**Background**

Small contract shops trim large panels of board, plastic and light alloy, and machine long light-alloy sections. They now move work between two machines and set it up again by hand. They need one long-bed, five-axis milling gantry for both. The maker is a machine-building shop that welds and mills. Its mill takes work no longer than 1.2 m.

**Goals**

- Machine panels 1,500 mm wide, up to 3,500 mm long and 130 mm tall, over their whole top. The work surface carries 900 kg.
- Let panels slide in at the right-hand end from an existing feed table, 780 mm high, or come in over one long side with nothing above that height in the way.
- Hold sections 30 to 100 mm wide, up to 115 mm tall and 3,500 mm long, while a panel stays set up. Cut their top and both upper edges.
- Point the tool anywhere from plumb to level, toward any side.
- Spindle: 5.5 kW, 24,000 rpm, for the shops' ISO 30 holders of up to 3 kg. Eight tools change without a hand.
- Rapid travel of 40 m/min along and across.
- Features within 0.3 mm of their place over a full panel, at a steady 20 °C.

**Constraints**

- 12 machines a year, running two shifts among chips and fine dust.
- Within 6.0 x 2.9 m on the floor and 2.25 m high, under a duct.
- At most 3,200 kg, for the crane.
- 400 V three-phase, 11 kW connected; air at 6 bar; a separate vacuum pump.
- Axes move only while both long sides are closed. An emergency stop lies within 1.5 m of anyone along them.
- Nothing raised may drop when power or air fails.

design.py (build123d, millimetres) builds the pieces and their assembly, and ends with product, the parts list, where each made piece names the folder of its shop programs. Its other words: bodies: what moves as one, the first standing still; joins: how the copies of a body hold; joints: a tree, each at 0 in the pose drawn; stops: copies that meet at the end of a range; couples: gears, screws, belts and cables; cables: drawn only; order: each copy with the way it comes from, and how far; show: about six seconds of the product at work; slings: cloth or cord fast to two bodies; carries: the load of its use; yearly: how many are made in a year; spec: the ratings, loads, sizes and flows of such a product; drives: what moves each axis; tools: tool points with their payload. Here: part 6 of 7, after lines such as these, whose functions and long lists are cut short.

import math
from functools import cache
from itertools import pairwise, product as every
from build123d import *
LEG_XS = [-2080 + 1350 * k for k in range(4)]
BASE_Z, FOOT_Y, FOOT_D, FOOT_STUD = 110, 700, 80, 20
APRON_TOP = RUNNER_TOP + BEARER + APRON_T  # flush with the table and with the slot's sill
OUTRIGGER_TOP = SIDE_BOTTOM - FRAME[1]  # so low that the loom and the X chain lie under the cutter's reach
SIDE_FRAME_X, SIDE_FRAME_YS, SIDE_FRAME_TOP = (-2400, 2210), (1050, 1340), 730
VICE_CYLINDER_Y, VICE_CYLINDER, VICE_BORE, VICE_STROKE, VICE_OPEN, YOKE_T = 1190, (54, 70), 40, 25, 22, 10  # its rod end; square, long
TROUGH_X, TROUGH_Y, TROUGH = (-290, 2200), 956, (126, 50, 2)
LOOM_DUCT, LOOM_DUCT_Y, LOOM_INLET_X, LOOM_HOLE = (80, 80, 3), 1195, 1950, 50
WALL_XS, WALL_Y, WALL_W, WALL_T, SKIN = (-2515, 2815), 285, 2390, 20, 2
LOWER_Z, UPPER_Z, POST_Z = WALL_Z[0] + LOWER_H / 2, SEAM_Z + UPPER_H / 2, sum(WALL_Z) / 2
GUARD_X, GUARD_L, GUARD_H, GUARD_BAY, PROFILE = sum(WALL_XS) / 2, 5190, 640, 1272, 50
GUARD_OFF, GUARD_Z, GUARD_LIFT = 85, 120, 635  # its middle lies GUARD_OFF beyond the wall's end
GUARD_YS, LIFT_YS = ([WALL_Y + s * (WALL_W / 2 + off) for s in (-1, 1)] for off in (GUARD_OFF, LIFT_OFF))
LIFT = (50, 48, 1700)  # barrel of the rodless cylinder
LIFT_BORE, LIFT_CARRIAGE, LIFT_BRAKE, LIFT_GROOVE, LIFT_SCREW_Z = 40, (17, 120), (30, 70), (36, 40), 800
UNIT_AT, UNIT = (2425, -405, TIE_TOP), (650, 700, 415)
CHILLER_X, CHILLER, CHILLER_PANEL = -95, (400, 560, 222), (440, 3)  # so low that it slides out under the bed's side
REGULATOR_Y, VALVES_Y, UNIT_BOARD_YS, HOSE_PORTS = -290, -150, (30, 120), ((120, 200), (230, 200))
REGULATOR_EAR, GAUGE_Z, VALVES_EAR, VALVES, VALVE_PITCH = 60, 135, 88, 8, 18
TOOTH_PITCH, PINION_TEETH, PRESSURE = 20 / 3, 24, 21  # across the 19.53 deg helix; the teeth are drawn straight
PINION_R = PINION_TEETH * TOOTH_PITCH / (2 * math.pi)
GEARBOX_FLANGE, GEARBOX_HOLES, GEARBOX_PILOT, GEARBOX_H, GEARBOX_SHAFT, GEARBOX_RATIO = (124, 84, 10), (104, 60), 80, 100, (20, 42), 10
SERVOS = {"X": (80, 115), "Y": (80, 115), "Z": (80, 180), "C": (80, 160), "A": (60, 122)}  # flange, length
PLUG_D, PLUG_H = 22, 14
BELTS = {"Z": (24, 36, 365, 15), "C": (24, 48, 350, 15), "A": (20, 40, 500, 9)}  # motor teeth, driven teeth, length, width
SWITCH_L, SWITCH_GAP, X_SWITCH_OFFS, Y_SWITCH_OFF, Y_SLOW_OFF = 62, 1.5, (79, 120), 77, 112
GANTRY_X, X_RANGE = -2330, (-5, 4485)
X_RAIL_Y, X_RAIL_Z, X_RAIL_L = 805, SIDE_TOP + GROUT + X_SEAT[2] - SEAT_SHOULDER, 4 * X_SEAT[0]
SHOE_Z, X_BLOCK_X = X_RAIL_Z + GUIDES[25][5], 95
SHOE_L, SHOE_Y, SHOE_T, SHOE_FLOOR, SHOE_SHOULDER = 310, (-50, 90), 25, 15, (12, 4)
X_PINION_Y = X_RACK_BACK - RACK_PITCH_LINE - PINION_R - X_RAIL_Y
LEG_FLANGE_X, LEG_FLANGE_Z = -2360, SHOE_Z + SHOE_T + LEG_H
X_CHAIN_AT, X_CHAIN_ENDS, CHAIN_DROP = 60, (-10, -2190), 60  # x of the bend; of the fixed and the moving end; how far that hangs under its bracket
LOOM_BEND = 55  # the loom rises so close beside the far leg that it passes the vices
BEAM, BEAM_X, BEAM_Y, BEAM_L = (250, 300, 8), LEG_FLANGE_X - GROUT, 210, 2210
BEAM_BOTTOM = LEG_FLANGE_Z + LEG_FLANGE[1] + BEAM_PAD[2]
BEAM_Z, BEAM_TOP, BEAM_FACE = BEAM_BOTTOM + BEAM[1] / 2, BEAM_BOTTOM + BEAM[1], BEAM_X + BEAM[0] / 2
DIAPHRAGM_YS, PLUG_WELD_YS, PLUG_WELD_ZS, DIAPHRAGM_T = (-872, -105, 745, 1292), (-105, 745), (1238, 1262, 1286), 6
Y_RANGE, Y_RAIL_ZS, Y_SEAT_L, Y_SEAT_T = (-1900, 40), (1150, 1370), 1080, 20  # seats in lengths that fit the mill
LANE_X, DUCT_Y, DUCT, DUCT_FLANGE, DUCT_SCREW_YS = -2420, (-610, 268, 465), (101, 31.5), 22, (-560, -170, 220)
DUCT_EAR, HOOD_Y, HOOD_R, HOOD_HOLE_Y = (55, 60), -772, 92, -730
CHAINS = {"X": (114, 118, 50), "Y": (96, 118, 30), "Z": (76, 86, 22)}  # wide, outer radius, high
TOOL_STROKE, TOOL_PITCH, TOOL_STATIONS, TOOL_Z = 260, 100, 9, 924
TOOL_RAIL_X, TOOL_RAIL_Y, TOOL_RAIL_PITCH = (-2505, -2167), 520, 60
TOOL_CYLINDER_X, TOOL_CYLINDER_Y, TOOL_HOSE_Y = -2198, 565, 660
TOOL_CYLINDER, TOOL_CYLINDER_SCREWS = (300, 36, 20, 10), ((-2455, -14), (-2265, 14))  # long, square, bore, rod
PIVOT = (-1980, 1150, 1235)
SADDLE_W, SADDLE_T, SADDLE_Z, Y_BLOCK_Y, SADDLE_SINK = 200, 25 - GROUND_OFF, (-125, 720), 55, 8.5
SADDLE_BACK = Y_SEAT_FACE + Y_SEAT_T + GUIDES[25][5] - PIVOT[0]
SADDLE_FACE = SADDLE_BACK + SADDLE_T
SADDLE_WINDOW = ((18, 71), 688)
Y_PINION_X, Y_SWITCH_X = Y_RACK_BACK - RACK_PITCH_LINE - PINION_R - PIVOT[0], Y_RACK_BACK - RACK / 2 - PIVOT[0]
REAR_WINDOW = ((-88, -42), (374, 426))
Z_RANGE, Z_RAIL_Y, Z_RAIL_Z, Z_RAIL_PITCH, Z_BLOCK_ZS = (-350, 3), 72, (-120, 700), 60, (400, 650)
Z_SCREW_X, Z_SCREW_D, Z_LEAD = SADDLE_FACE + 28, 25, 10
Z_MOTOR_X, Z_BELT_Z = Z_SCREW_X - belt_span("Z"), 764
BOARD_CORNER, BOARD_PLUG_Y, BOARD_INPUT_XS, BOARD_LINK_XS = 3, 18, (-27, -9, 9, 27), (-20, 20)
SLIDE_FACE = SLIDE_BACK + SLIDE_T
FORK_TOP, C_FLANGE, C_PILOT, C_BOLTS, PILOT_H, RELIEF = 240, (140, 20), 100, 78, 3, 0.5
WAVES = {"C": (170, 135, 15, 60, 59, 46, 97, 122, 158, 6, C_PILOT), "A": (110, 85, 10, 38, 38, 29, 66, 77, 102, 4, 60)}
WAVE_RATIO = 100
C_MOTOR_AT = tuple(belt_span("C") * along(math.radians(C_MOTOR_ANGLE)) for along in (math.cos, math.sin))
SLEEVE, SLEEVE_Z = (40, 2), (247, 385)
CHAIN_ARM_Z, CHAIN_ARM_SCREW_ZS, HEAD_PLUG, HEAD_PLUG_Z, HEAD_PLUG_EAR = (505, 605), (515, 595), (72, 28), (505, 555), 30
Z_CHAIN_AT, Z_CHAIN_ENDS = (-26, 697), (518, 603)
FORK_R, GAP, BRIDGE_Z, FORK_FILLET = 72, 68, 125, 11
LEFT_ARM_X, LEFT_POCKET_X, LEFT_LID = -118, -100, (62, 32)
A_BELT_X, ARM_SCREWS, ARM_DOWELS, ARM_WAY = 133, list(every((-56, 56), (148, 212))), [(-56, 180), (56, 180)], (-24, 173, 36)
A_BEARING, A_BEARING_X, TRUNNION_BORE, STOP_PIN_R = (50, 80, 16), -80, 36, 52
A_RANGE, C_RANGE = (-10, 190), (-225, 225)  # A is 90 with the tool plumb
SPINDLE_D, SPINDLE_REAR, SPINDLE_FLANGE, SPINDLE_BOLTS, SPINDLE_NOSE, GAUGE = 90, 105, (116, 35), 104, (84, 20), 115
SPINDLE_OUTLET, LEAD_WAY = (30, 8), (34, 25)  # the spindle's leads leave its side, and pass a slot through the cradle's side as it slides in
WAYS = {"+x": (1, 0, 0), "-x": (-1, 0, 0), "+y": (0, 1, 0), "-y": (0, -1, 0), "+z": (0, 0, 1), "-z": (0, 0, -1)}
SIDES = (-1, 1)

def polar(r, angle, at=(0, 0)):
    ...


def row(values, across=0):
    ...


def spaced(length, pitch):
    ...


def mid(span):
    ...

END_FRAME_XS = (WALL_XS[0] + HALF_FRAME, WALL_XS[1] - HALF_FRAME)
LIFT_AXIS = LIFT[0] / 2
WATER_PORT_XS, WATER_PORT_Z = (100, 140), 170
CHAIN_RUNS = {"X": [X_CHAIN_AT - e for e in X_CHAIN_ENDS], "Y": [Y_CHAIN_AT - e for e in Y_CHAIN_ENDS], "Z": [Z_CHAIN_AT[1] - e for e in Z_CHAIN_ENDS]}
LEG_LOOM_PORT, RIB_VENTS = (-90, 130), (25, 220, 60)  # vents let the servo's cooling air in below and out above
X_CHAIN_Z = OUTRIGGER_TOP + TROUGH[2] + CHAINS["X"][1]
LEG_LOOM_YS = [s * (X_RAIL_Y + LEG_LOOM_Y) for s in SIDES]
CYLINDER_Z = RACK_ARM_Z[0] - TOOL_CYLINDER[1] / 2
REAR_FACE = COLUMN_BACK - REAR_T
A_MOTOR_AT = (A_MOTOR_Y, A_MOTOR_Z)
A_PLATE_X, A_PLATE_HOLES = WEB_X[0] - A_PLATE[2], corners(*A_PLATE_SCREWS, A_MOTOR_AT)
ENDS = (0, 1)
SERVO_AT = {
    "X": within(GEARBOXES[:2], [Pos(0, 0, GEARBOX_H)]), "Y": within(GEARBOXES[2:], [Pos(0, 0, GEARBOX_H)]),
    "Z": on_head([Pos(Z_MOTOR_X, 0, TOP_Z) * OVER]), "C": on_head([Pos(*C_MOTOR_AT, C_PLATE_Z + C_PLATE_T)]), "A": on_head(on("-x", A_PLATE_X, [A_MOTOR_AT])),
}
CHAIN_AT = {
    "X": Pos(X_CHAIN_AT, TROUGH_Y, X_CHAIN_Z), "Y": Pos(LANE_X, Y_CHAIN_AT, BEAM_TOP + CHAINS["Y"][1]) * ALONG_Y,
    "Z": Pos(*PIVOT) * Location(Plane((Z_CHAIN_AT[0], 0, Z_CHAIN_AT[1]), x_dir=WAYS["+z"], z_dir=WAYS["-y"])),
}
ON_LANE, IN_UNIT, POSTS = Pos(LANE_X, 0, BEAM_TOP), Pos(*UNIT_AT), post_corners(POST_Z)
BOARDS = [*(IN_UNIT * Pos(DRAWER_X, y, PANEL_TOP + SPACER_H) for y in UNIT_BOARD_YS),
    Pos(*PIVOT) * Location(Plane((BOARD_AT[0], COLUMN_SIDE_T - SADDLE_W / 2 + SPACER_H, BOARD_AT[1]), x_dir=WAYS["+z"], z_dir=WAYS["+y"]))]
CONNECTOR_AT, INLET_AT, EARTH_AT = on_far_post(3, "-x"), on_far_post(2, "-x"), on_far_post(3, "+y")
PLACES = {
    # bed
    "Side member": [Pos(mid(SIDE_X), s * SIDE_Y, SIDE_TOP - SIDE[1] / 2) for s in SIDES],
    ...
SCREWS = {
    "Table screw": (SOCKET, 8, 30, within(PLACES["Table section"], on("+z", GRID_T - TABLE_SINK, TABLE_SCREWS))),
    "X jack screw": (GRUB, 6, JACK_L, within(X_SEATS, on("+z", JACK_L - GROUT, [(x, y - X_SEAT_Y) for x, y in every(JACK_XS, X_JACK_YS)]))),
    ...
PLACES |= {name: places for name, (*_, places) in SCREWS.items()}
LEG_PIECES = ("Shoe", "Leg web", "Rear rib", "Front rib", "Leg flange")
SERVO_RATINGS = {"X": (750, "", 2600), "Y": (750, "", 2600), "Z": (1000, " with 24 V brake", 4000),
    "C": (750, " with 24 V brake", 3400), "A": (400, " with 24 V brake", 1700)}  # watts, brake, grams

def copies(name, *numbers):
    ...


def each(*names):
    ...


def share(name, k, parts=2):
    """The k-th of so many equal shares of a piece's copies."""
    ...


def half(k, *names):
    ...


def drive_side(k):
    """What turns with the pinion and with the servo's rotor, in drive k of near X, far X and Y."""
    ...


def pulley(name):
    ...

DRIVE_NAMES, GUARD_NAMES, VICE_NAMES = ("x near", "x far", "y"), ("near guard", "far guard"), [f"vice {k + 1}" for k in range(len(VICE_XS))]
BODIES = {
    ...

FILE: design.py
    "slide": each(
        "Z block", "Z block screw", "Slide", "Ball nut", "Ball nut screw", "Nut housing", "Nut housing screw",
        "Slide rib", "Rib screw", "C housing", "Housing dowel", "C housing screw", "Chain arm", "Cover block", "Stay screw", "Head plug", "Plug screw",
        "C gear housing", "C gear screw", "C motor plate", "C plate washer", "C plate screw", "C servo", "C servo screw",
        "C belt", "Cover side", "Cover front", "Cover edge", "Cover screw",
    ) + share("Z chain screw", 1),
    "c input": each("C gear input") + pulley("C gear pulley"),
    "c rotor": each("C rotor") + pulley("C motor pulley"),
    "fork": each(
        "C gear output", "C flange", "C flange screw", "Cable sleeve", "Fork body", "Fork screw", "Fork arm", "Arm dowel", "Arm screw", "A bearing outer",
        "A gear housing", "A gear screw", "A servo", "A servo screw", "A motor plate", "A plate washer", "A plate screw", "A belt",
        "Right lid", "Right seal", "Right lid screw", "Left lid", "Left seal", "Left lid screw", "Bay lid",
        "Bay filter", "Bay lid screw", "Bridge shield", "Shield screw",
    ),
    "a input": each("A gear input") + pulley("A gear pulley"),
    "a rotor": each("A rotor") + pulley("A motor pulley"),
    "cradle": each("Cradle", "A gear output", "Drive flange", "A output screw", "Drive flange screw", "Trunnion", "Trunnion screw",
        "Stop pin", "A bearing inner", "Spindle housing", "Spindle screw", "Slot filler"),
    "spindle": each("Spindle shaft") + copies("Tool")[-1:],
}


def join(these, those, how="weld"):
    """Spreads these evenly over those."""
    these, those = (copies(side) if isinstance(side, str) else side for side in (these, those))
    return [[copy, those[k * len(those) // len(these)], how] for k, copy in enumerate(these)]


def cross(these, those):
    return [[a, b, "weld"] for a, b in every(these, those)]


SKINS, LINERS = each("Lower skin", "Left upper skin", "Right upper skin"), each("Left lower liner", "Right lower liner", "Left upper liner", "Right upper liner")
POST_COPIES = ["Post-1", *each("Opposite post"), "Post-2"]
JOINS = [
    *join("End cap", "Side member"), *join("Bed leg", "Side member"), *join("Bed leg", 2 * copies("Tie")),
    *join("Foot plate", "Bed leg"), *join("Foot plate", 2 * copies("Tie")),
    *cross(each("Table support"), each("Side member", "Inner runner", "Outer runner")),
    *cross(each("Apron bearer", "Left end rail", "Right end rail"), each("Inner runner")),
    *cross(each("Left stringer"), ["Tie-1", "Sill-1"]), *cross(each("Right stringer"), ["Tie-4", "Sill-2"]), *join("Upright", "Sill"),
    *join(copies("Upright", 1, 2, 4, 5), each("Left end rail", "Right end rail")),
    *join("Rack post", "Left end rail"), *cross(each("Outrigger pad"), ["Side member-2"]), *join("Outrigger", "Outrigger pad"),
    *join("Outrigger post", 2 * copies("Outrigger")), *join("Outrigger post", "Frame tube"),
    *cross(each("Rung"), each("Frame tube")), *cross(each("Trough", "Loom duct"), copies("Outrigger", 2, 3, 4)),
    *join(SKINS, LINERS), *join(each("Lower bar"), SKINS[:2]), *join(each("Lower bar"), LINERS[:2]), *join("Upper bar", SKINS[2:]), *join("Upper bar", LINERS[2:]),
    *cross(["Wall rail-1"], [SKINS[2], LINERS[2]]), *cross(copies("Wall rail", 2, 3) + each("Slot jamb"), [SKINS[3], LINERS[3]]), *join("Post cap", POST_COPIES),
    *join("Unit runner", "Unit base"), *join("Air panel", "Unit door"), *join(each("Long vent hood", "Short vent hood"), "Unit hood"),
    *join(4 * each("Work section"), "Vice base", "rests"), *join("Spoil board", "Table section", "glue"), *join("Zone valve", "Table section", "glue"),
    *join("X grout", "Side member", "glue"), *join("X seat", "X grout", "glue"),
    *join("Y grout", "Beam", "glue"), *join(each("Lower Y seat", "Upper Y seat"), "Y grout", "glue"),
    *join("Apron stud", 2 * each("Left apron") + 3 * each("Right apron"), "press"), *join("Housing dowel", "C housing", "press"),
    *(pair for a, b in [*every(("Leg web", "Rear rib", "Front rib"), ("Shoe", "Leg flange")), *every(("Rear rib", "Front rib"), ("Leg web",))] for pair in join(a, b)),
    *join("Pendant rest", "Near leg cover"), *join(each("Diaphragm", "Beam pad"), "Beam"), *join("Hood cheek", "Hood band"), *join("Hood cheek", "Y duct"),
    *join("Cover side", "Cover edge"), *join("Cover edge", "Cover front"),
    *join("Leg dowel", "Beam pad", "press"), *join("Arm dowel", "Fork body", "press"), *join("Stop pin", "Trunnion", "press"),
    *join("A bearing inner", "Trunnion", "press"), *join("End bearing inner", "Ball screw", "press"),
    *join("Z buffer", each("End housing", "Top plate"), "glue"), *join("Cable sleeve", "C flange", "glue"), *join("Grommet", each("Unit hood", "Unit hood", "Far leg cover"), "snap"),
    *join("Clinch nut", each("Unit base") + 2 * each("Unit hood") + 2 * each("Left upper skin"), "press"), *join("A bearing outer", "Fork arm", "glue"),
    *join("Duct grommet", "Loom duct", "snap"), *join("Bay filter", "Bay lid", "glue"), *join("Slot filler", "Cradle", "glue"),
    *join("Tool", copies("Tool fork")[:-1] + each("Spindle shaft"), "snap"),  # the spindle holds its tool by a sprung drawbar that air releases
]


def joint(name, on_body, moves, piece, way, span=None, kind="hinge", **more):
    """Its axis passes through the origin of that copy."""
    piece, number = piece.rsplit("-", 1)
    return {"name": name, "type": kind, "on": on_body, "moves": moves, "at": tuple(PLACES[piece][int(number) - 1].position),
        "axis": WAYS[way], **({"range": span} if span else {}), **more}


def shaft(body, on_body, piece, way="+z"):
    return joint(body, on_body, body, piece, way)


# The ranges run from buffer to buffer; the control keeps inside the limit switches, and turns C no further than its absolute encoder allows.
# It keeps the low head off vices and tool rack, and a tool tilted to under A 40 off the Z rails until Z is below -140; "after" names one clear pose for each
# It measures a tool with C at -90, where the fork passes the end of the section in the vices.
GUARDS_UP = {"near guard": GUARD_LIFT}
JOINTS = [
    joint("x", "bed", "gantry", "Beam-1", "+x", X_RANGE, "slide", after=GUARDS_UP),
    joint("y", "gantry", "saddle", "Y block-1", "+y", Y_RANGE, "slide", after=GUARDS_UP),
    joint("z", "saddle", "slide", "Ball nut-1", "+z", Z_RANGE, "slide", after={"y": -600}),
    joint("c", "slide", "fork", "Cradle-1", "+z", C_RANGE, after={"a": 90}),
    joint("a", "fork", "cradle", "Cradle-1", "+x", A_RANGE),
    shaft("spindle", "cradle", "Spindle shaft-1", "-y"),
    joint("tool rack", "bed", "tool rack", "Tool bar-1", "+x", (0, TOOL_STROKE), "slide"),
    *(joint(name, "bed", name, f"Vice ram-{k + 1}", "+y", (0, VICE_OPEN), "slide") for k, name in enumerate(VICE_NAMES)),
    *(joint(name, "bed", name, f"Guard rail-{2 * k + 2}", "+z", span, "slide") for k, (name, span) in enumerate(zip(GUARD_NAMES, ((0, GUARD_LIFT), (-GUARD_LIFT, 0))))),
    *(shaft(f"{name} {part}", carrier, f"Gearbox-{k + 1}") for k, (name, carrier) in enumerate(zip(DRIVE_NAMES, ("gantry", "gantry", "saddle")))
        for part in ("pinion", "rotor")),
    shaft("z screw", "saddle", "Ball screw-1"), shaft("z rotor", "saddle", "Z rotor-1"),
    shaft("c input", "slide", "C gear input-1"), shaft("c rotor", "slide", "C rotor-1"),
    shaft("a input", "fork", "A gear input-1", "+x"), shaft("a rotor", "fork", "A rotor-1", "+x"),
]
STOPS = [{"joint": name, "at": at, "between": pair} for name, span, pairs in (
    ("x", X_RANGE, (("Shoe-1", "Buffer-1"), ("Shoe-1", "Buffer-3"))), ("y", Y_RANGE, (("Striker-1", "Buffer-5"), ("Striker-1", "Buffer-6"))),
    ("z", Z_RANGE, (("Ball nut-1", "Z buffer-1"), ("Ball nut-1", "Z buffer-2"))), ("tool rack", (0, TOOL_STROKE), [("Tool rod-1", "Tool cylinder-1")] * 2),
    ("near guard", (0, GUARD_LIFT), [("Lift carriage-1", "Lift barrel-1")] * 2), ("far guard", (-GUARD_LIFT, 0), [("Lift carriage-3", "Lift barrel-3")] * 2),
    *((name, (0, VICE_OPEN), ((f"Moving jaw-{k + 1}", "Work section-1"), (f"Vice ram-{k + 1}", f"Vice cylinder-{k + 1}"))) for k, name in enumerate(VICE_NAMES)),
) for at, pair in zip(span, pairs)]
PINION_TURN = 360 / (PINION_TEETH * TOOTH_PITCH)  # degrees a millimetre
COUPLES = [
    *({"follows": f"{name} pinion", "drive": name[0], "ratio": s * PINION_TURN, "between": [f"Pinion-{k + 1}", rack]}
        for k, (name, s, rack) in enumerate(zip(DRIVE_NAMES, (-1, 1, -1), each("X rack", "Y rack")))),
    *({"follows": f"{name} rotor", "drive": f"{name} pinion", "ratio": GEARBOX_RATIO, "between": [f"Gearbox input-{k + 1}", f"Gearbox output-{k + 1}"], "unit": True}
        for k, name in enumerate(DRIVE_NAMES)),
    {"follows": "z screw", "drive": "z", "ratio": -360 / Z_LEAD, "between": ["Ball screw-1", "Ball nut-1"], "unit": True},
    {"follows": "z rotor", "drive": "z screw", "between": ["Z motor pulley-1", "Z screw pulley-1"], "belt": "Z belt-1"},
    *({"follows": f"{axis.lower()} input", "drive": axis.lower(), "ratio": -WAVE_RATIO,
        "between": [f"{axis} gear input-1", f"{axis} gear output-1"], "unit": True} for axis in WAVES),
    *({"follows": f"{axis.lower()} rotor", "drive": f"{axis.lower()} input", "between": [f"{axis} motor pulley-1", f"{axis} gear pulley-1"],
        "belt": f"{axis} belt-1"} for axis in WAVES),
]

# ---------------------------------------------------------------- drives
SERVO_RPM, TOP_RPM, AIR_PRESSURE = 3000, 4000, 0.6  # C and A run over the rated speed in rapid moves; N/mm2
TORQUES = {axis: watts * 60 / (2 * math.pi * SERVO_RPM) for axis, (watts, *_) in SERVO_RATINGS.items()}
BELT_RATIOS = {axis: large / small for axis, (small, large, *_) in BELTS.items()}
RACK_FORCES = {axis: count * TORQUES[axis] * GEARBOX_RATIO * 0.95 * 1000 / PINION_R for axis, count in (("X", 2), ("Y", 1))}
Z_FORCE = TORQUES["Z"] * BELT_RATIOS["Z"] * 0.85 * 2000 * math.pi / Z_LEAD
WAVE_LIMITS, WAVE_EFFICIENCY = {"C": (300, 370), "A": (140, 204)}, 0.65  # what the reducers bear, rated and peak
WAVE_TORQUES = {axis: [min(limit, load * TORQUES[axis] * BELT_RATIOS[axis] * WAVE_RATIO * WAVE_EFFICIENCY) for limit, load in zip(limits, (1, 2))]
    for axis, limits in WAVE_LIMITS.items()}


def drive(name, by, rated, peak, speed, brake=False, copy=1):
    return {"joint": name, "by": [f"{piece}-{copy}" for piece in by], "rated": round(rated), "peak": round(peak), "speed": round(speed), "brake": brake}


def air_force(bore, cylinders=2):
    return cylinders * 0.9 * AIR_PRESSURE * math.pi * bore**2 / 4


# X, the tool rack and each guard have two drives side by side: "by" names one, the rating is that of both
# Springs close a guard's two brakes whenever its button is let go or air or power fails. It rises by air and sinks by its weight against its throttles.
RACK_PEAKS = {"X": 2, "Y": 2}  # the drives limit the current to the gearboxes' 50 Nm
DRIVES = [
    *(drive(axis.lower(), (f"{axis} servo", f"{axis} rotor"), force, RACK_PEAKS[axis] * force, SERVO_RPM * 6 / GEARBOX_RATIO / PINION_TURN)
        for axis, force in RACK_FORCES.items()),
    drive("z", ("Z servo", "Z rotor"), Z_FORCE, 2 * Z_FORCE, SERVO_RPM / 60 / BELT_RATIOS["Z"] * Z_LEAD, brake=True),
    *(drive(axis.lower(), (f"{axis} servo", f"{axis} rotor"), *torques, TOP_RPM * 6 / BELT_RATIOS[axis] / WAVE_RATIO, brake=True)
        for axis, torques in WAVE_TORQUES.items()),
    drive("spindle", ("Spindle housing", "Spindle shaft"), 4, 5, 24000 * 6),
    drive("tool rack", ("Tool cylinder", "Tool rod"), *[air_force(TOOL_CYLINDER[2])] * 2, 300),
    *(drive(name, ("Lift barrel", "Lift carriage"), *[air_force(LIFT_BORE)] * 2, 200, brake=True, copy=2 * k + 1) for k, name in enumerate(GUARD_NAMES)),
    *(drive(name, ("Vice cylinder", "Vice ram"), *[air_force(VICE_BORE, 1)] * 2, 50, copy=k + 1) for k, name in enumerate(VICE_NAMES)),
]


# ---------------------------------------------------------------- order of assembly
def members(items):
    return [copy for item in items for copy in ([item] if item[0] == "@" or item[-1].isdigit() else copies(item))]


def put(way, travel, *items):
    """One step; an item is a copy, a group, or a piece with all its copies."""
    return [{"put": members(items), "from": WAYS[way], "travel": travel}]


def in_turn(way, travel, *items):
    return [step for copy in members(items) for step in put(way, travel, copy)]


def lead(items, *moves):
    """A way in several moves, from the place outward."""
    return [{"put": members([items] if isinstance(items, str) else items), "path": [[travel * v for v in WAYS[way]] for way, travel in moves]}]


def along_axes(travel, *items):
    """Each copy comes in along its own z; a negative travel brings it from the other side."""
    ways = {}
    for copy in members(items):
        name, number = copy.rsplit("-", 1)
        ways.setdefault(tuple(round(math.copysign(1, travel) * v, 6) for v in PLACES[name][int(number) - 1].z_axis.direction), []).append(copy)
    return [{"put": group, "from": way, "travel": abs(travel)} for way, group in ways.items()]


def fasten(*items):
    return [step for name in dict.fromkeys(copy.rsplit("-", 1)[0] for copy in members(items))
        for step in along_axes(SCREWS[name][2] + 20, *(copy for copy in members(items) if copy.startswith(name + "-")))]


def group(name, first, *steps):
    return [{"group": name, "steps": [{"put": members(first)}, *sum(steps, [])]}]


def outward(k):
    return ("-y", "+y")[k]


def seat_steps(axis, way, *names):
    """Each seat goes on with its jack screws; the row is set true against the screws, and then grouted."""
    seats = each(*names)
    steps = [group(copy, [copy], fasten(*share(f"{axis} jack screw", k, len(seats)))) + put(way, 50, f"@{copy}") for k, copy in enumerate(seats)]
    return sum(steps, []) + fasten(f"{axis} seat screw") + [{"put": [copy], "in_place": "poured"} for copy in copies(f"{axis} grout")]


def bed_steps():
    return [
        [{"put": each("Foot plate")}], put("+z", 100, "Bed leg"), put("+z", 400, "Tie"), put("+z", 100, "Side member"),
        along_axes(50, "End cap"), put("+z", 200, "Table support"),
        put("+z", 100, "Left stringer", "Right stringer"), put("+z", 100, "Sill"), put("+z", 100, "Upright"), put("+z", 100, "Left end rail", "Right end rail"),
        put("+z", 100, "Inner runner", "Outer runner"), put("+z", 100, "Apron bearer"), put("+z", 100, "Rack post"),
        put("+y", 200, "Outrigger pad"), put("-z", 100, "Outrigger"), put("+z", 300, "Trough", "Loom duct"),
        put("+z", 100, "Outrigger post"), put("+z", 100, "Frame tube"), put("+z", 100, "Rung"),
        *(group(f"foot {k}", [f"Foot-{k}"], put("+z", 80, f"Foot nut-{k}")) + put("-z", 60, f"@foot {k}") for k in range(1, len(PLACES["Foot"]) + 1)),
        seat_steps("X", "+z", "X seat"), put("+z", 100, "X rail", "X rack"), fasten("X rail screw", "X rack screw"), put("-x", 320, "X block"),
    ]


def rack_steps():
    arms = [group(
        f"rack arm {k + 1}", half(k, "Rack arm"), put("-z", 50, *half(k, "Tool rail")), fasten(*half(k, "Tool rail screw")), put("+x", 350, *half(k, "Tool block")),
        put("-z", 60, *half(k, "Tool cylinder", "Tool rod")), fasten(*half(k, "Cylinder screw")), put("-z", 60, *half(k, "Tool carrier")), fasten(*half(k, "Carrier screw")),
        put("+x", 40, *half(k, "Rod plate")), fasten(*half(k, "Rod plate screw", "Rod screw")),
    ) + put("+z", 50, f"@rack arm {k + 1}") for k in ENDS]
    bar = group("tool bar", ["Tool bar"], put("+z", 30, "Tool fork"), fasten("Tool fork screw"))
    return [*arms, fasten("Rack arm screw"), bar, put("-z", 60, "@tool bar"), fasten("Tool bar screw")]


def leg_steps(k):
    shoe, web, rear, front, flange = half(k, *LEG_PIECES)
    leg = group(f"{DRIVE_NAMES[k]} leg", [shoe], in_turn("+z", 50, web, rear, front, flange),
        put(outward(k), 50, *copies("Switch nut", k + 1, k + 3)), put("-z", 70, *copies("Limit switch", k + 1, k + 3)))
    past_switches = lead(share("X block screw", 2 * k, 4), ("+z", 42), (("-x", "+x")[k], 19), (outward(k), 200))
    return leg + put("+z", 100, f"@{DRIVE_NAMES[k]} leg") + past_switches + lead(share("X block screw", 2 * k + 1, 4), ("+z", 42), (outward(k), 200))


def drive_group(k):
    (output, pinion, washer, screw), (hub, rotor) = drive_side(k)
    servo = each("X servo", "Y servo")[k]
    return group(f"{DRIVE_NAMES[k]} drive", [f"Gearbox-{k + 1}", output, hub], put("-z", 60, pinion), put("-z", 20, washer), fasten(screw),
        put("+z", 60, servo, rotor), fasten(*share("Servo screw", k, 3)))


def servo_steps(axis, way):
    """The servo with its pulley, built aside."""
    wheel, screw = pulley(f"{axis} motor pulley")
    return group(f"{axis} servo", [f"{axis} servo", f"{axis} rotor"], put(way, 40, wheel), fasten(screw))


def belt(axis):
    """An endless belt goes over the pulleys while the motor's plate is slid in; then the plate is drawn back and tightened."""
    return [{"put": each(f"{axis} belt"), "in_place": "wound"}]


def stop_steps(k):
    (left, right), post = share("X stop", k), put("-x", 20, f"Stop post-{k + 1}")
    return [
        *group(left, [left], put("+x", 20, f"Buffer-{k + 1}")), *put("-x", 60, f"@{left}"),
        *group(right, [right], fasten(f"Post stud-{k + 1}"), post, put("-x", 20, f"Buffer-{k + 3}")), *put("+x", 60, f"@{right}"),
    ]


def gantry_steps():
    beam = group("beam", ["Beam"], in_turn("-y", 900, "Diaphragm-2", "Diaphragm-1"), in_turn("+y", 700, "Diaphragm-3", "Diaphragm-4"),
        put("-z", 50, "Beam pad"), put("-z", 30, "Leg dowel"))
    return [
        *map(leg_steps, ENDS), beam, put("+z", 100, "@beam"), *(lead(share("Leg screw", k), ("-z", 45), (outward(k), 200)) for k in ENDS),
        *map(stop_steps, ENDS), fasten("X stop screw"),
        *(drive_group(k) + lead(f"@{DRIVE_NAMES[k]} drive", ("+z", 53), (outward(k), 200))
            + put("+z", 10, *share("Gearbox washer", k, 3)) + lead(share("Gearbox screw", k, 3), ("+z", 250), (outward(k), 200)) for k in ENDS),
        seat_steps("Y", "+x", "Lower Y seat", "Upper Y seat"), put("+x", 50, "Y rail"),
        fasten("Y rail screw"), put("+z", 50, "Y rack"), fasten("Y rack screw"),
        put("+y", 350, "Y block"), put("+x", 60, "Y stop"), fasten("Y stop screw"), along_axes(12, "Buffer-5", "Buffer-6"),
    ]


def saddle_steps():
    side = group("near side", ["Column side-1"], put("+y", 20, *share("Spacer", 2, 3)), put("+y", 30, "Sensor board-3"), fasten(*share("Board screw", 2, 3)))
    saddle = group(
        "saddle", ["Saddle"], put("-x", 50, "Striker", "Shelf"), fasten("Saddle screw"), put("-x", 150, "Column bar"), fasten("Column bar screw"),
        put("+x", 80, "Limit switch-7"), put("-x", 30, "Switch nut-7"), put("+z", 80, "Limit switch-5", "Limit switch-6"), put("+z", 60, "Switch nut-5", "Switch nut-6"),
        side, put("-y", 60, "@near side"), put("+y", 60, "Column side-2"), fasten("Column side screw", "Column foot screw"),
        put("+z", 80, "Limit switch-8"), put("+z", 60, "Switch nut-8"),
    )
    screw = group("ball screw", ["Ball screw", "Ball nut"], put("-z", 480, "Nut housing"), fasten("Ball nut screw"))
    top = group("top plate", ["Top plate"], put("-z", 40, "Z buffer-2"))
    motor = group("Z motor", ["Z motor plate"], servo_steps("Z", "+z"), put("-z", 80, "@Z servo"), along_axes(200, "Z servo screw"))
    wheel, set_screw = pulley("Z screw pulley")
    return [
        saddle, put("+x", 200, "@saddle"), fasten("Y block screw"), drive_group(2), lead("@y drive", ("+z", 53), ("-x", 200)),
        put("+z", 10, *share("Gearbox washer", 2, 3)), fasten(*share("Gearbox screw", 2, 3)),
        put("+x", 50, "Z rail"), fasten("Z rail screw"), put("-z", 820, "Z block"), put("+x", 60, "End housing"), fasten("End housing screw"),
        put("+z", 40, "End bearing inner", "End bearing outer"), put("+z", 40, "Z buffer-1"), screw, put("+z", 60, "@ball screw"),
        top, put("+z", 250, "@top plate"), fasten("Top plate screw", "Column top screw"), put("+z", 70, "Top bearing inner", "Top bearing outer"),
        put("+z", 50, "Retainer"), fasten("Retainer screw"),
        put("+z", 50, "Lock nut"), put("+x", 30, "Screw key"), put("+z", 40, wheel), fasten(set_screw),
        motor, put("+z", 220, "@Z motor"), put("+z", 10, "Z plate washer"), fasten("Z plate screw"), belt("Z"),
    ]


def fork_steps():
    """The head is built on the C gear while the slide still lies on the bench. Trunnion, bearing and arm go on over the spindle's leads."""
    wheel, screw = pulley("A gear pulley")
    cradle = group(
        "cradle", ["A gear housing", "A gear output", "A gear input"], put("-x", 30, "Drive flange"), fasten("A output screw"),
        put("-x", 50, "Cradle"), fasten("Drive flange screw"), put("+x", 40, wheel), fasten(screw),
        put("-y", 200, "Spindle housing", "Spindle shaft"), fasten("Spindle screw"), put("-x", 30, "Slot filler"),
        put("-x", 30, "Trunnion"), fasten("Trunnion screw"), put("-x", 30, "Stop pin"), put("-x", 40, "A bearing inner", "A bearing outer"),
    )
    motor = group("A motor", ["A motor plate"], servo_steps("A", "+x"), put("-x", 60, "@A servo"), along_axes(140, "A servo screw"))
    lid = group("bay lid", ["Bay lid"], put("-y", 10, "Bay filter"))
    return [
        group("fork", ["Fork body"], put("-x", 30, "Arm dowel")), put("-z", 50, "@fork"), along_axes(320, "Fork screw"),
        motor, lead("@A motor", ("-x", 26), ("+y", 150)), put("+x", 30, "A plate washer"), fasten("A plate screw"),
        cradle, lead("@cradle", ("-x", 76), ("-z", 200)), fasten("A gear screw"), belt("A"), put("-x", 80, "Fork arm"), fasten("Arm screw"),
        lead("Bridge shield", ("-z", 3), ("-y", 150)), fasten("Shield screw"),
        lid, put("+y", 30, "@bay lid"), fasten("Bay lid screw"),
        *(group(f"{side} lid", [f"{side} lid"], put(back, 10, f"{side} seal")) + put(way, 20, f"@{side} lid") + fasten(f"{side} lid screw")
            for side, way, back in (("Right", "+x", "-x"), ("Left", "-x", "+x"))),
    ]


def head_steps():
    wheel, screw = pulley("C gear pulley")
    gear = group("C gear", ["C gear housing", "C gear output", "C gear input"], put("-z", 30, "C flange"), fasten("C flange screw"),
        put("+z", 150, "Cable sleeve"), put("+z", 80, wheel), fasten(screw))
    slide = group(
        "slide", ["Slide"], group("C housing", ["C housing"], put("-x", 30, "Housing dowel")), put("+x", 50, "@C housing"), fasten("C housing screw"),
        gear, put("+z", 480, "@C gear"), along_axes(450, "C gear screw"), put("+x", 50, "Slide rib", "Chain arm", "Cover block"), fasten("Rib screw", "Stay screw"),
        put("+y", 40, "Head plug"), fasten("Plug screw"), *fork_steps(),
    )
    motor = group("C motor", ["C motor plate"], servo_steps("C", "-z"), put("+z", 60, "@C servo"), fasten("C servo screw"))
    return [
        slide, put("+x", 150, "@slide"), along_axes(300, "Z block screw", "Nut housing screw"), put("+x", 250, "Chain hanger"), fasten("Hanger screw"),
        belt("C"), motor, lead("@C motor", ("+z", 45), ("+x", 250)), put("+z", 10, "C plate washer"), fasten("C plate screw"),
    ]


def cover_steps():
    cover = group("head cover", ["Cover front"], *(put(outward(k), 50, f"Cover edge-{k + 1}") for k in ENDS), put("-x", 50, "Cover side"))
    return [
        put("-x", 50, "Column rear"), fasten("Column rear screw"), put("-x", 50, "Y chain bracket"),
        fasten("Y bracket screw"), put("+z", 100, "Cap"), *(put(outward(k), 20, f"Cap strip-{k + 1}") for k in ENDS), fasten("Cap screw"),
        group("chain bracket", ["X chain bracket"], put("-z", 20, "Chain block"), fasten("Chain block screw")), lead("@chain bracket", ("+z", 130), ("+y", 150)),
        fasten("X bracket screw"), along_axes(-50, "Beam cover"), fasten("Beam cover screw"),
        [{"put": each(f"{axis} chain"), "in_place": "threaded"} for axis in CHAINS],  # a chain is laid in link by link
        fasten("X chain screw", "Y chain screw", *share("Z chain screw", 1)), along_axes(20, "X chain nut", "Y chain nut"),
        lead(share("Z chain screw", 0), ("-y", 60), ("+z", 100), ("+x", 300)),
        group("duct", ["Y duct"], put("-y", 50, "Hood cheek"), put("-y", 200, "Hood band")), put("+z", 100, "@duct"), fasten("Duct screw"),
        group("near cover", ["Near leg cover"], put("-y", 20, "Pendant rest")), put("-y", 60, "@near cover"),
        put("+y", 60, "Far leg cover"), fasten("Leg cover screw"), put("+y", 20, "Grommet-3"),
        cover, put("+x", 300, "@head cover"), fasten("Cover screw"), put("+x", 60, *copies("Tool")[:-1]), put("-y", 100, copies("Tool")[-1]),
    ]


def table_steps():
    left, right = (group(name, [name], put("+z", 40, *studs)) for name, studs in (("Left apron", copies("Apron stud")[:4]), ("Right apron", copies("Apron stud")[4:])))
    zones = [group(f"zone {k + 1}", half(k, "Table section"), put("-z", 30, *half(k, "Zone valve"))) + put("+z", 200, f"@zone {k + 1}") for k in ENDS]
    return [
        left, lead("@Left apron", ("+z", 40), ("+x", 700)), right, put("+z", 50, "@Right apron"), put("-z", 15, "Apron nut"),
        *zones, fasten("Table screw"), in_turn("+z", 30, "Spoil board"),
    ]


def unit_steps():
    hood = group("unit hood", ["Unit hood"], put("+z", 30, "Long vent hood", "Short vent hood"), along_axes(10, *copies("Clinch nut")[4:12]))
    box = group("service unit", ["Unit base"], along_axes(10, *copies("Clinch nut")[:4]), put("+z", 30, "Unit runner"),
        hood, put("+z", 450, "@unit hood"), fasten("Hood screw"), put("+y", 20, "Grommet-1", "Grommet-2"))
    drawer = group("air drawer", ["Air panel"], put("-y", 20, "Unit door"), put("+z", 50, "Air regulator", "Valve terminal", *copies("Spacer")[:8]),
        fasten("Air panel screw"), put("+z", 30, "Sensor board-1", "Sensor board-2"), fasten(*copies("Board screw")[:8]))
    return [
        box, lead("@service unit", ("+z", 4), ("+x", 800)), along_axes(80, "Unit screw"),
        put("-y", 600, "Chiller"), fasten("Chiller screw"), drawer, put("-y", 600, "@air drawer"), fasten("Door screw"),
    ]


def side_frame_steps():
    bases = [group(f"vice base {k + 1}", [base], put("+z", 50, f"Fixed jaw-{k + 1}"), fasten(*share("Jaw screw", k, 4))) + put("+z", 50, f"@vice base {k + 1}")
        for k, base in enumerate(copies("Vice base"))]
    rams = [group(name, [f"Vice cylinder-{k + 1}", f"Vice ram-{k + 1}"], put("-y", 20, f"Moving jaw-{k + 1}"), fasten(*share("Moving jaw screw", k, 4)))
        + put("+z", 50, f"@{name}") for k, name in enumerate(VICE_NAMES)]
    return [
        put("-x", 50, "Base connector", "Vacuum inlet"), put("+y", 50, "Tool setter", "Earth lug"), fasten("Connector screw", "Setter screw", "Earth screw"),
        put("+z", 30, "Duct grommet"), put("+z", 50, "Side rail"), fasten("Side rail screw"),
        *bases, fasten("Vice screw"), *rams, fasten("Vice cylinder screw"), put("+z", 100, "Work section"),
    ]


def wall_steps(k):
    out, inward = (("-x", "+x"), ("+x", "-x"))[k]
    ribs = (["Wall rail-1", *copies("Clinch nut")[12:]], [*copies("Wall rail", 2, 3), *each("Slot jamb")])[k]
    lower = group(f"lower wall {k + 1}", [SKINS[k]], put(inward, 30, *share("Lower bar", k)), put(inward, 30, LINERS[k]))
    upper = group(f"upper wall {k + 1}", [SKINS[k + 2]], in_turn(inward, 30, *share("Upper bar", k), *ribs), put(inward, 30, LINERS[k + 2]))
    return lower + put(out, 100, f"@lower wall {k + 1}") + along_axes(80, *share("Wall screw", k)) + upper + put(out, 100, f"@upper wall {k + 1}")


def post_steps(k):
    cap, *cylinder = (f"{name}-{k + 1}" for name in ("Post cap", "Lift barrel", "Lift carriage", "Lift idler"))
    inward, along = ("+x", "-x")[k % 2], ("+y", "-y")[k // 2]
    steps = (put("+z", 30, cap), put(along, 100, *cylinder), fasten(*share("Lift screw", k, 4)),
        put(inward, 60, *share("Guard bracket", k, 4)), fasten(*share("Carriage screw", k, 4)))
    return group(f"post {k + 1}", [POST_COPIES[k]], *steps) + put(outward(k // 2), 150, f"@post {k + 1}")


def guard_steps(k):
    lower, upper = share("Guard rail", k)
    screw_sets = share("Stile screw", 2 * k, 4), share("Stile screw", 2 * k + 1, 4)
    panes = [group(f"glazing {pane}", [pane], put("+y", 20, gasket)) + put("+z", GUARD_H, f"@glazing {pane}")
        for pane, gasket in zip(share("Pane", k), share("Pane gasket", k))]
    steps = put("+z", 30, *share("Guard stile", k)), fasten(*screw_sets[0]), *panes, put("+z", 40, upper), fasten(*screw_sets[1])
    return group(GUARD_NAMES[k], [lower], *steps) + put(outward(k), 150, f"@{GUARD_NAMES[k]}") + along_axes(45, *share("Guard pin", k))


ORDER = sum([
    *bed_steps(), *rack_steps(), *gantry_steps(), *saddle_steps(), *head_steps(), *cover_steps(), *table_steps(), *unit_steps(), *side_frame_steps(),
    *map(wall_steps, ENDS), *map(post_steps, range(4)), fasten("Lower post screw", "Upper post screw"),
    in_turn("-y", 100, "Rack guard"), fasten("Rack guard screw"), along_axes(30, "Stop button", "Guard button"), fasten("Button screw"), *map(guard_steps, ENDS),
], [])

# ---------------------------------------------------------------- cables and hoses
# The cabinet and the vacuum pump stand apart and are left out: every lead begins at the base connector, and the pump's hose at the vacuum inlet.
# The isolator, and a breaker for each drive, the chiller and the 24 V supply, are in the cabinet.
# 400 V 3-phase, 32 A from the mains: the spindle inverter (5.5 kW, 14 A peak) - spindle cable, 4 x 1.5 mm2 with pairs for its encoder and thermal switch;
#   six servo drives (X near, X far, Y, Z, C, A; 3 A, 9 A peak at most) - one hybrid cable each, 4 x 1 mm2 with a brake pair and an encoder pair;
#   the chiller with its fan (2 A) - chiller cable, 4 x 1 mm2. All drives share a braking resistor.
# 24 V, 5 A from the cabinet's supply: the Z, C and A brakes (0.5 A each) from their drives' brake outputs, through the hybrid cables;
#   the unit's two sensor boards (fuse 1 A each) - one control cable each, every switch on a CNC input: on the first the four X switches and, through the
#   signal cable, the column's board with the Y and Z switches; on the second the tool setter, rack in, rack out, the pressure switch and the chiller's flow switch;
#   the spindle's sensors (tool gripped, released, missing) - drawbar lead; eight air valves (0.1 A each) - valve cable; two zone valves (0.5 A each) - own leads.
# The eight stop buttons lie in series in both channels of the safety relay. On a stop the drives brake axes and spindle at peak torque; at standstill,
#   or after 5 s, the relay takes their torque enable and contactor, and the brakes close. Guards, vices and tool rack keep their air, and the table its vacuum.
# The end switches of all four lift cylinders go to the same relay: axes and spindle run only with both ends of both guards up. A guard's brakes open only
#   while its button is held and the standstill monitor sees axes and spindle at rest. Without air pressure, water flow or the pump's vacuum no program runs.
# Z leaves the top only with the rack in or the gantry away from it; the drawbar opens over a fork only with the rack out.
# Earth: a lead of its own to the bed's earth screw; gantry, saddle, head and chiller by the earth core of their motors' cables.
# Air, 6 bar: regulator - eight valves - tool release, spindle purge, tool rack, vices, and each guard's lift and brakes. Water, 3.5 bar: chiller - spindle - chiller.
# The loom wears a braided sleeve where it passes legs, beam and column. From the head's plug to the spindle its lines lie loose for 1.2 m, and share the twist of C and A.
# Sleeve, ties, tees and fittings are left out, and so is the slack that lets the drawers out
LOOM = {  # in the order in which they lie side by side in the chains: diameter, and place in the round bundle
    "near switch": (4, -1, 19), "X near": (9, -10, 14), "Y": (9, -17, 0), "C": (9, -9, -6), "air": (8, -9, 5), "spindle": (10, 0, 0), "A": (9, 1, -11),
    "water in": (8, 0, 10), "water out": (8, 9, 4), "signal": (7, 10, -4), "Z": (9, 17, 1), "X far": (9, 12, 12), "far switch": (4, 4, 18),
}
LOOM_WIDTHS = [d for d, *_ in LOOM.values()]
LANES = {name: (sum(LOOM_WIDTHS[:k]) + (LOOM_WIDTHS[k] - sum(LOOM_WIDTHS)) / 2, 0) for k, name in enumerate(LOOM)}
ON_TOP = {"purge": ("spindle", 4, 8, -9), "drawbar": ("air", 5, -6, -11), "near slow": ("near switch", 4, -13, -14), "far slow": ("far switch", 4, 14, -12)}  # lie on another
LANES |= {name: (LANES[under][0], (LOOM[under][0] + d) / 2) for name, (under, d, *_) in ON_TOP.items()}
LOOM |= {name: sizes for name, (_, *sizes) in ON_TOP.items()}
AIR, LEAD = "#3a78c8 plastic", "black rubber"
HOSES = {"air": AIR, "purge": AIR, "water in": "white plastic", "water out": "white plastic"}


def route(body, *stations, frame=Pos()):
    """Stations of a way: x, y, z, its direction there, and for a flat loom the direction across it."""
    turn = lambda way: (frame * Pos(WAYS.get(way, way))).position - frame.position
    return [(body, (frame * Pos(x, y, z)).position, turn(way).normalized(), turn(across[0]) if across else None) for x, y, z, way, *across in stations]


def through_chain(axis, fixed, moving, across):
    (lower, upper), r = CHAIN_RUNS[axis], CHAINS[axis][1] - CHAINS[axis][2] / 2
    bend = [(r * x, 0, r * z, (-z, 0, x)) for x, z in (polar(1, angle) for angle in range(-90, 91, 45))]
    first, second = [(-lower, 0, -r, "+x"), *bend[:3]], [*bend[3:], (-upper, 0, r, "-x")]
    return [at for body, run in ((fixed, first), (moving, second)) for at in route(body, *((*s, across) for s in run), frame=CHAIN_AT[axis])]


def in_loom(name, way):
    """One cable's own stations along the loom."""
    stations, across = [], way[0][2].cross(Vector(1, 0, 0))
    for (*_, before, _), (body, point, heading, flat) in pairwise([way[0], *way]):
        across = flat or across - (before + heading) * (across.dot(heading) / (1 + before.dot(heading)))
        beside, above = LANES[name] if flat else LOOM[name][1:]
        stations.append((body, point + across * beside + heading.cross(across) * above, heading, None))
    return stations


def backward(way):
    return [(body, point, -heading, across) for body, point, heading, across in way[::-1]]


def cable(d, *ways, finish=LEAD):
    return {"d": d, "finish": finish, "through": [[body, [round(v, 1) for v in point], [round(v, 3) for v in heading]]
        for way in ways for body, point, heading, _ in way]}


def plug(body, place, height, coming=False):
    """The end of a cable on the axis of that place."""
    return route(body, (0, 0, height, "+z" if coming else "-z"), frame=place)


HEAD, LOOM_PORT = Pos(*PIVOT), (GANTRY_X + LEG_LOOM_PORT[0], X_RAIL_Y + SHOE_Y[1], SHOE_Z + LEG_LOOM_PORT[1])
DUCT_Z, TROUGH_Z = OUTRIGGER_TOP + LOOM_DUCT[1] / 2, OUTRIGGER_TOP + TROUGH[2] + CHAINS["X"][2] / 2
TO_LEG = route(
    "bed", (LOOM_INLET_X - 200, LOOM_DUCT_Y, DUCT_Z, "-x"), (TROUGH_X[0], LOOM_DUCT_Y, DUCT_Z, "-x"),
    (TROUGH_X[0] - (LOOM_DUCT_Y - TROUGH_Y) / 2, mid((LOOM_DUCT_Y, TROUGH_Y)), DUCT_Z, "-y"), (TROUGH_X[0], TROUGH_Y, TROUGH_Z, "+x"),
) + through_chain("X", "bed", "gantry", "+y") + route(
    "gantry", (X_CHAIN_ENDS[1] - 90, TROUGH_Y, X_CHAIN_Z + CHAINS["X"][1] - CHAINS["X"][2] / 2, "-x", "+y"),
    (LOOM_PORT[0], LOOM_PORT[1] + LOOM_BEND, LOOM_PORT[2] - LOOM_BEND, "+z"), (*LOOM_PORT, "-y"),
)
UP_LEG = route("gantry", (LOOM_PORT[0], LEG_LOOM_YS[1] + 5, LOOM_PORT[2] + 90, "+z"))
INTO_BEAM = route("gantry", (LEG_FLANGE_X, LEG_LOOM_YS[1], LEG_FLANGE_Z, "+z"), (LEG_FLANGE_X, LEG_LOOM_YS[1], BEAM_BOTTOM + 20, "+z"),
    (BEAM_X, DIAPHRAGM_YS[2], BEAM_Z - 30, "-y"))
ALONG_BEAM = route("gantry", (BEAM_X, DIAPHRAGM_YS[1], BEAM_Z, "-y"), (BEAM_X, HOOD_HOLE_Y + 150, BEAM_Z, "-y"))
TO_NEAR_LEG = route("gantry", (LEG_FLANGE_X, LEG_LOOM_YS[0], BEAM_BOTTOM + 20, "-z"), (LEG_FLANGE_X, LEG_LOOM_YS[0], LEG_FLANGE_Z, "-z"))
WINDOW_Y, WINDOW_Z = map(mid, REAR_WINDOW)
TO_COLUMN = route(
    "gantry", (LANE_X, HOOD_HOLE_Y, BEAM_TOP - 15, "+z"), (LANE_X, HOOD_HOLE_Y + 55, BEAM_TOP + 55, "+y"),
    (LANE_X, DUCT_Y[0] + 10, BEAM_TOP + CHAINS["Y"][2] / 2, "+y", "-x"),
) + through_chain("Y", "gantry", "saddle", "+y") + route("saddle", (LANE_X - PIVOT[0] + 60, WINDOW_Y - 30, WINDOW_Z, "+x"),
    (REAR_FACE, WINDOW_Y, WINDOW_Z, "+x"), frame=HEAD)
UP_COLUMN = route("saddle", (REAR_FACE + 55, WINDOW_Y - 2, WINDOW_Z + 60, "+z"), frame=HEAD)
OVER_SLIDE, PLUG_Y = (mid(SADDLE_WINDOW[0]) + 3.5, SADDLE_Z[1] - 11), HEAD_PLUG[1] / 2 - CHAINS["Z"][1]
TO_PLUG = route(
    "saddle", (REAR_FACE + 45, 0, 505, "+y"), (REAR_FACE + 50, 65, 570, "+z"), (REAR_FACE + 50, 65, 640, "+z"), (SADDLE_BACK - 40, 63, 695, (1, -0.3, 0.5)),
    (SADDLE_FACE + 4, *OVER_SLIDE, "+x", "+y"), (SLIDE_FACE - 4, *OVER_SLIDE, "+x", "+y"),
    (SLIDE_FACE + 31, 36, 660, "-z"), (SLIDE_FACE + 26, 10, 480, "-z"), (-57, 32, 435, (1, 0.7, 0)), frame=HEAD,
) + through_chain("Z", "saddle", "slide", "+y") + route("slide", (Z_CHAIN_AT[0], PLUG_Y, HEAD_PLUG_Z[1], "-z", "-x"), frame=HEAD)
FROM_PLUG = route("slide", (Z_CHAIN_AT[0], PLUG_Y, HEAD_PLUG_Z[0], "-z", "-x"), (Z_CHAIN_AT[0], PLUG_Y, 452, "-z"), (22, -66, 404, "+x"),
    (70, -58, 452, "+z"), (68, -56, 560, "+z"), frame=HEAD)
DOWN_SLEEVE = route("slide", (66, -54, 590, "+z"), (33, -27, 633, (-1, 0.8, 0)), (0, 0, 590, "-z"), (0, 0, SLEEVE_Z[1] + 15, "-z"), frame=HEAD) + route(
    "fork", (0, 0, FORK_TOP - 8, "-z"), frame=HEAD)
TO_SPINDLE = route("fork", (-37, -29, 182, (-1, 0.3, -0.7)), (-GAP - 7, *ARM_WAY[:2], "-x"), (LEFT_POCKET_X + 8, *ARM_WAY[:2], "-x"), (LEFT_ARM_X - 12, -10, 120, "-z"),
    (LEFT_ARM_X - 12, 0, 45, "-z"), frame=HEAD) + route("cradle", (A_BEARING_X - 10, 0, 0, "+x"), (-SPINDLE_D / 2 - SPINDLE_OUTLET[1], 0, 0, "+x"), frame=HEAD)
TO_BEAM = TO_LEG + UP_LEG + INTO_BEAM
TO_SADDLE = TO_BEAM + ALONG_BEAM + TO_COLUMN + UP_COLUMN
TO_HEAD, TO_NEAR_SHOE = TO_SADDLE + TO_PLUG, TO_BEAM + ALONG_BEAM + TO_NEAR_LEG
PORTS = [(UNIT_AT[0] + x, UNIT_AT[1] + UNIT[1] / 2, UNIT_AT[2] + z) for x, z in HOSE_PORTS]
CONNECTOR_X, CONNECTOR_YS, CONNECTOR_Z = CONNECTOR_AT.position.X - 32, (SIDE_FRAME_YS[1] - 28, SIDE_FRAME_YS[1] + 28), CONNECTOR_AT.position.Z
FROM_CONNECTOR = route("bed", (CONNECTOR_X, CONNECTOR_YS[0], CONNECTOR_Z, "-y", "-z"), (LOOM_INLET_X + 70, LOOM_DUCT_Y, CONNECTOR_Z + 25, "-x"),
    (LOOM_INLET_X, LOOM_DUCT_Y, DUCT_Z + 36, "-z"), (LOOM_INLET_X - 65, LOOM_DUCT_Y, DUCT_Z - 10, "-x"))
FROM_UNIT = route("bed", (PORTS[0][0], PORTS[0][1] - 15, PORTS[0][2], "+y"), (PORTS[0][0], LOOM_DUCT_Y - 200, DUCT_Z, "+y"),
    (PORTS[0][0] - 200, LOOM_DUCT_Y, DUCT_Z, "-x"))
*UNIT_SOCKETS, COLUMN_SOCKETS = ([route(body, (x, y, 10, "+z"), frame=at) for x, y in row(BOARD_INPUT_XS, -BOARD_PLUG_Y) + row(BOARD_LINK_XS, BOARD_PLUG_Y)]
    for body, at in zip(("bed", "bed", "saddle"), BOARDS))
VALVE_NAMES = ("near lift", "far lift", "near brake", "far brake", "vices", "rack", "purge", "air")
VALVE_PORTS = {name: [route("bed", (x, y, 65, "+z"), frame=PLACES["Valve terminal"][0]) for x in (-30, 30)] for name, y in zip(VALVE_NAMES, spaced(VALVES * VALVE_PITCH, VALVE_PITCH))}
WATER_PORTS = [route("bed", (x, CHILLER[1] + 20, WATER_PORT_Z, "+y"), frame=PLACES["Chiller"][0]) for x in WATER_PORT_XS]
PAST_CHILLER = route("bed", (CHILLER_X + CHILLER[0] / 2 + 45, CHILLER[1] - UNIT[1] / 2, HOSE_PORTS[0][1], "+y"), frame=IN_UNIT)
SWITCHES = PLACES["Limit switch"]


def servo_plug(body, axis, k=0):
    return plug(body, SERVO_AT[axis][k], SERVOS[axis][1] + PLUG_H)


def to_x_switch(k):
    """Down past the servo."""
    x, y, _ = SWITCHES[k].position
    return route("gantry", (GANTRY_X + math.copysign(65, x - GANTRY_X), math.copysign(abs(y) - 30, y), LEG_FLANGE_Z - 80, "-z")) * (y < 0) + plug("gantry", SWITCHES[k], SWITCH_L)


LOOM_WAYS = {  # where each begins, its way in the loom, and where it ends
    "X far": ([], FROM_CONNECTOR + TO_LEG + UP_LEG, route("gantry", (GANTRY_X - 40, X_RAIL_Y + X_PINION_Y, LEG_FLANGE_Z - 20, "+x")) + servo_plug("gantry", "X", 1)),
    "X near": ([], FROM_CONNECTOR + TO_NEAR_SHOE, servo_plug("gantry", "X")),
    "Y": ([], FROM_CONNECTOR + TO_SADDLE, route("saddle", (Y_PINION_X, -58, 495, "+z"), (Y_PINION_X, -29, 524, "+y"), (Y_PINION_X, 0, 495, "-z"), frame=HEAD)
        + servo_plug("saddle", "Y")),
    "Z": ([], FROM_CONNECTOR + TO_SADDLE, route("saddle", (Z_MOTOR_X + 10, -35, 500, "+y"), frame=HEAD) + servo_plug("saddle", "Z")),
    **dict.fromkeys(("C", "A", "spindle", "drawbar"), ([], FROM_CONNECTOR + TO_HEAD, [])),
    **{name: (VALVE_PORTS[name][0] + PAST_CHILLER, FROM_UNIT + TO_HEAD, []) for name in ("air", "purge")},
    **{name: (port, FROM_UNIT + TO_HEAD, []) for name, port in zip(("water in", "water out"), WATER_PORTS)},
    "signal": (UNIT_SOCKETS[0][5] + PAST_CHILLER, FROM_UNIT + TO_SADDLE,
        route("saddle", (BOARD_LINK_XS[0] - 25, BOARD_PLUG_Y, 32, "+x"), frame=BOARDS[2]) + backward(COLUMN_SOCKETS[4])),
    **{name: (UNIT_SOCKETS[0][k] + PAST_CHILLER, FROM_UNIT + (TO_NEAR_SHOE, TO_LEG)[k % 2], to_x_switch(k))
        for k, name in enumerate(("near switch", "far switch", "near slow", "far slow"))},
}
# The A servo has an angled plug, turned up toward the hollow C shaft
A_PLUG_SIDE = HEAD * Pos(A_PLATE_X - SERVOS["A"][1] - PLUG_H + 5, *A_MOTOR_AT) * Rot(20, 0, 0) * Pos(0, 0, PLUG_D / 2)
HEAD_WAYS = {  # from the head's plug on
    "C": (FROM_PLUG, route("slide", (C_MOTOR_AT[0], 0, 605, "+y"), frame=HEAD) + servo_plug("slide", "C")),
    "A": (FROM_PLUG + DOWN_SLEEVE, route("fork", (0, 0, 0, "-z"), frame=A_PLUG_SIDE)),
    **dict.fromkeys(("spindle", "drawbar", "air", "purge", "water in", "water out"), (FROM_PLUG + DOWN_SLEEVE + TO_SPINDLE, [])),
}
# Lines that stay on the bed each have a place of their own in the unit's second grommet and in the connector's far side.
GROMMET_PLACES = iter(sorted(every(range(-20, 21, 10), repeat=2), key=lambda at: math.hypot(*at)))
CONNECTOR_PLACES = iter(every(range(-45, 46, 15), (-12, 0, 12)))
BEHIND_FRAME, FLOOR_RUN_Z, BED_RUN_Z = CONNECTOR_YS[1] + 35, BASE_Z - 30, 380


def out_of_unit():
    (x, y, z), (dx, dz) = PORTS[1], next(GROMMET_PLACES)
    return route("bed", (x + dx, y - 110, z + dz, "+y"), (x + dx, y + 15, z + dz, "+y"))


def into_connector(way):
    """Along the back of the side frame, going that way."""
    dz, dx = next(CONNECTOR_PLACES)
    x, z = CONNECTOR_X + dx, CONNECTOR_Z + dz
    return route("bed", (x - 100 * WAYS[way][0], BEHIND_FRAME, z, way), (x - 35 * WAYS[way][0], BEHIND_FRAME, z, way), (x, CONNECTOR_YS[1], z, "-y"))


def to_cabinet(d, start, finish=LEAD):
    return cable(d, start, out_of_unit(), route("bed", (PORTS[1][0], SIDE_FRAME_YS[0], CONNECTOR_Z, "+y")), into_connector("-x"), finish=finish)


def barrel_foot(k, port):
    """Along the floor and up into a lift cylinder's lower end."""
    (x, y, _), side = (PLACES["Lift barrel"][k] * Pos(LIFT_AXIS + 12 * (port - 1), 0, 0)).position, SIDES[k // 2]
    return route("bed", (x, y - side * 120, FLOOR_RUN_Z, (0, side, 0)), (x, y - side * 35, FLOOR_RUN_Z, (0, side, 0)), (x, y, POST_Z - LIFT[2] / 2, "+z"))


def guard_hoses(port, d, name):
    """A guard's two cylinders are teed off one valve."""
    hoses = []
    for k, side in enumerate(("near", "far")):
        start, x, y = VALVE_PORTS[f"{side} {name}"][1] + out_of_unit(), PORTS[1][0], PORTS[1][1] + 140 + 20 * port + 10 * k
        runs = ([(x - 150, y, FLOOR_RUN_Z, "-x"), (WALL_XS[0] + 300, y, FLOOR_RUN_Z, "-x")],
            [(x + 30, along, FLOOR_RUN_Z, outward(k)) for along in (y + 100 * SIDES[k], LIFT_YS[k] - 300 * SIDES[k])])
        hoses += [cable(d, start, route("bed", (x, y, 250, "-z"), *run), barrel_foot(2 * k + end, port), finish=AIR) for end, run in enumerate(runs)]
    return hoses


def interlock_lead(k):
    way, s = ("+x", "-x")[k % 2], -SIDES[k % 2]
    x, y = WALL_XS[k % 2] + s * 150, SIDE_FRAME_YS[1] + 8 * k if k < 2 else SIDE_FRAME_YS[1] - 100
    across = [(x - s * 90, -FOOT_Y, FLOOR_RUN_Z, "+y"), (x - s * 90, y - 90, FLOOR_RUN_Z, "+y")] * (k < 2)
    run = *across, (x, y, FLOOR_RUN_Z, way), (CONNECTOR_X - s * 450, y, FLOOR_RUN_Z, way), (CONNECTOR_X - s * 250, BEHIND_FRAME, 300, "+z")
    return cable(4, backward(barrel_foot(k, 2)), route("bed", *run), into_connector(way))


def rack_line(d, start, s, x, finish=LEAD):
    """Along the bed, and up beside a post of the tool rack to its cylinder's outer side."""
    up, y = END_FRAME_XS[0] - 12 + (x - TOOL_RAIL_X[0]) / 12, s * TOOL_HOSE_Y
    return cable(d, start, route(
        "bed", (LEG_XS[-1], 100, BED_RUN_Z, "-x"), (LEG_XS[0], y, BED_RUN_Z, "-x"), (up, y, 600, "+z"), (up, y, APRON_TOP + 100, "+z"),
        (x, y - s * 20, CYLINDER_Z - 50, "+z"), (x, s * (TOOL_CYLINDER_Y + TOOL_CYLINDER[1] / 2), CYLINDER_Z, (0, -s, 0))), finish=finish)
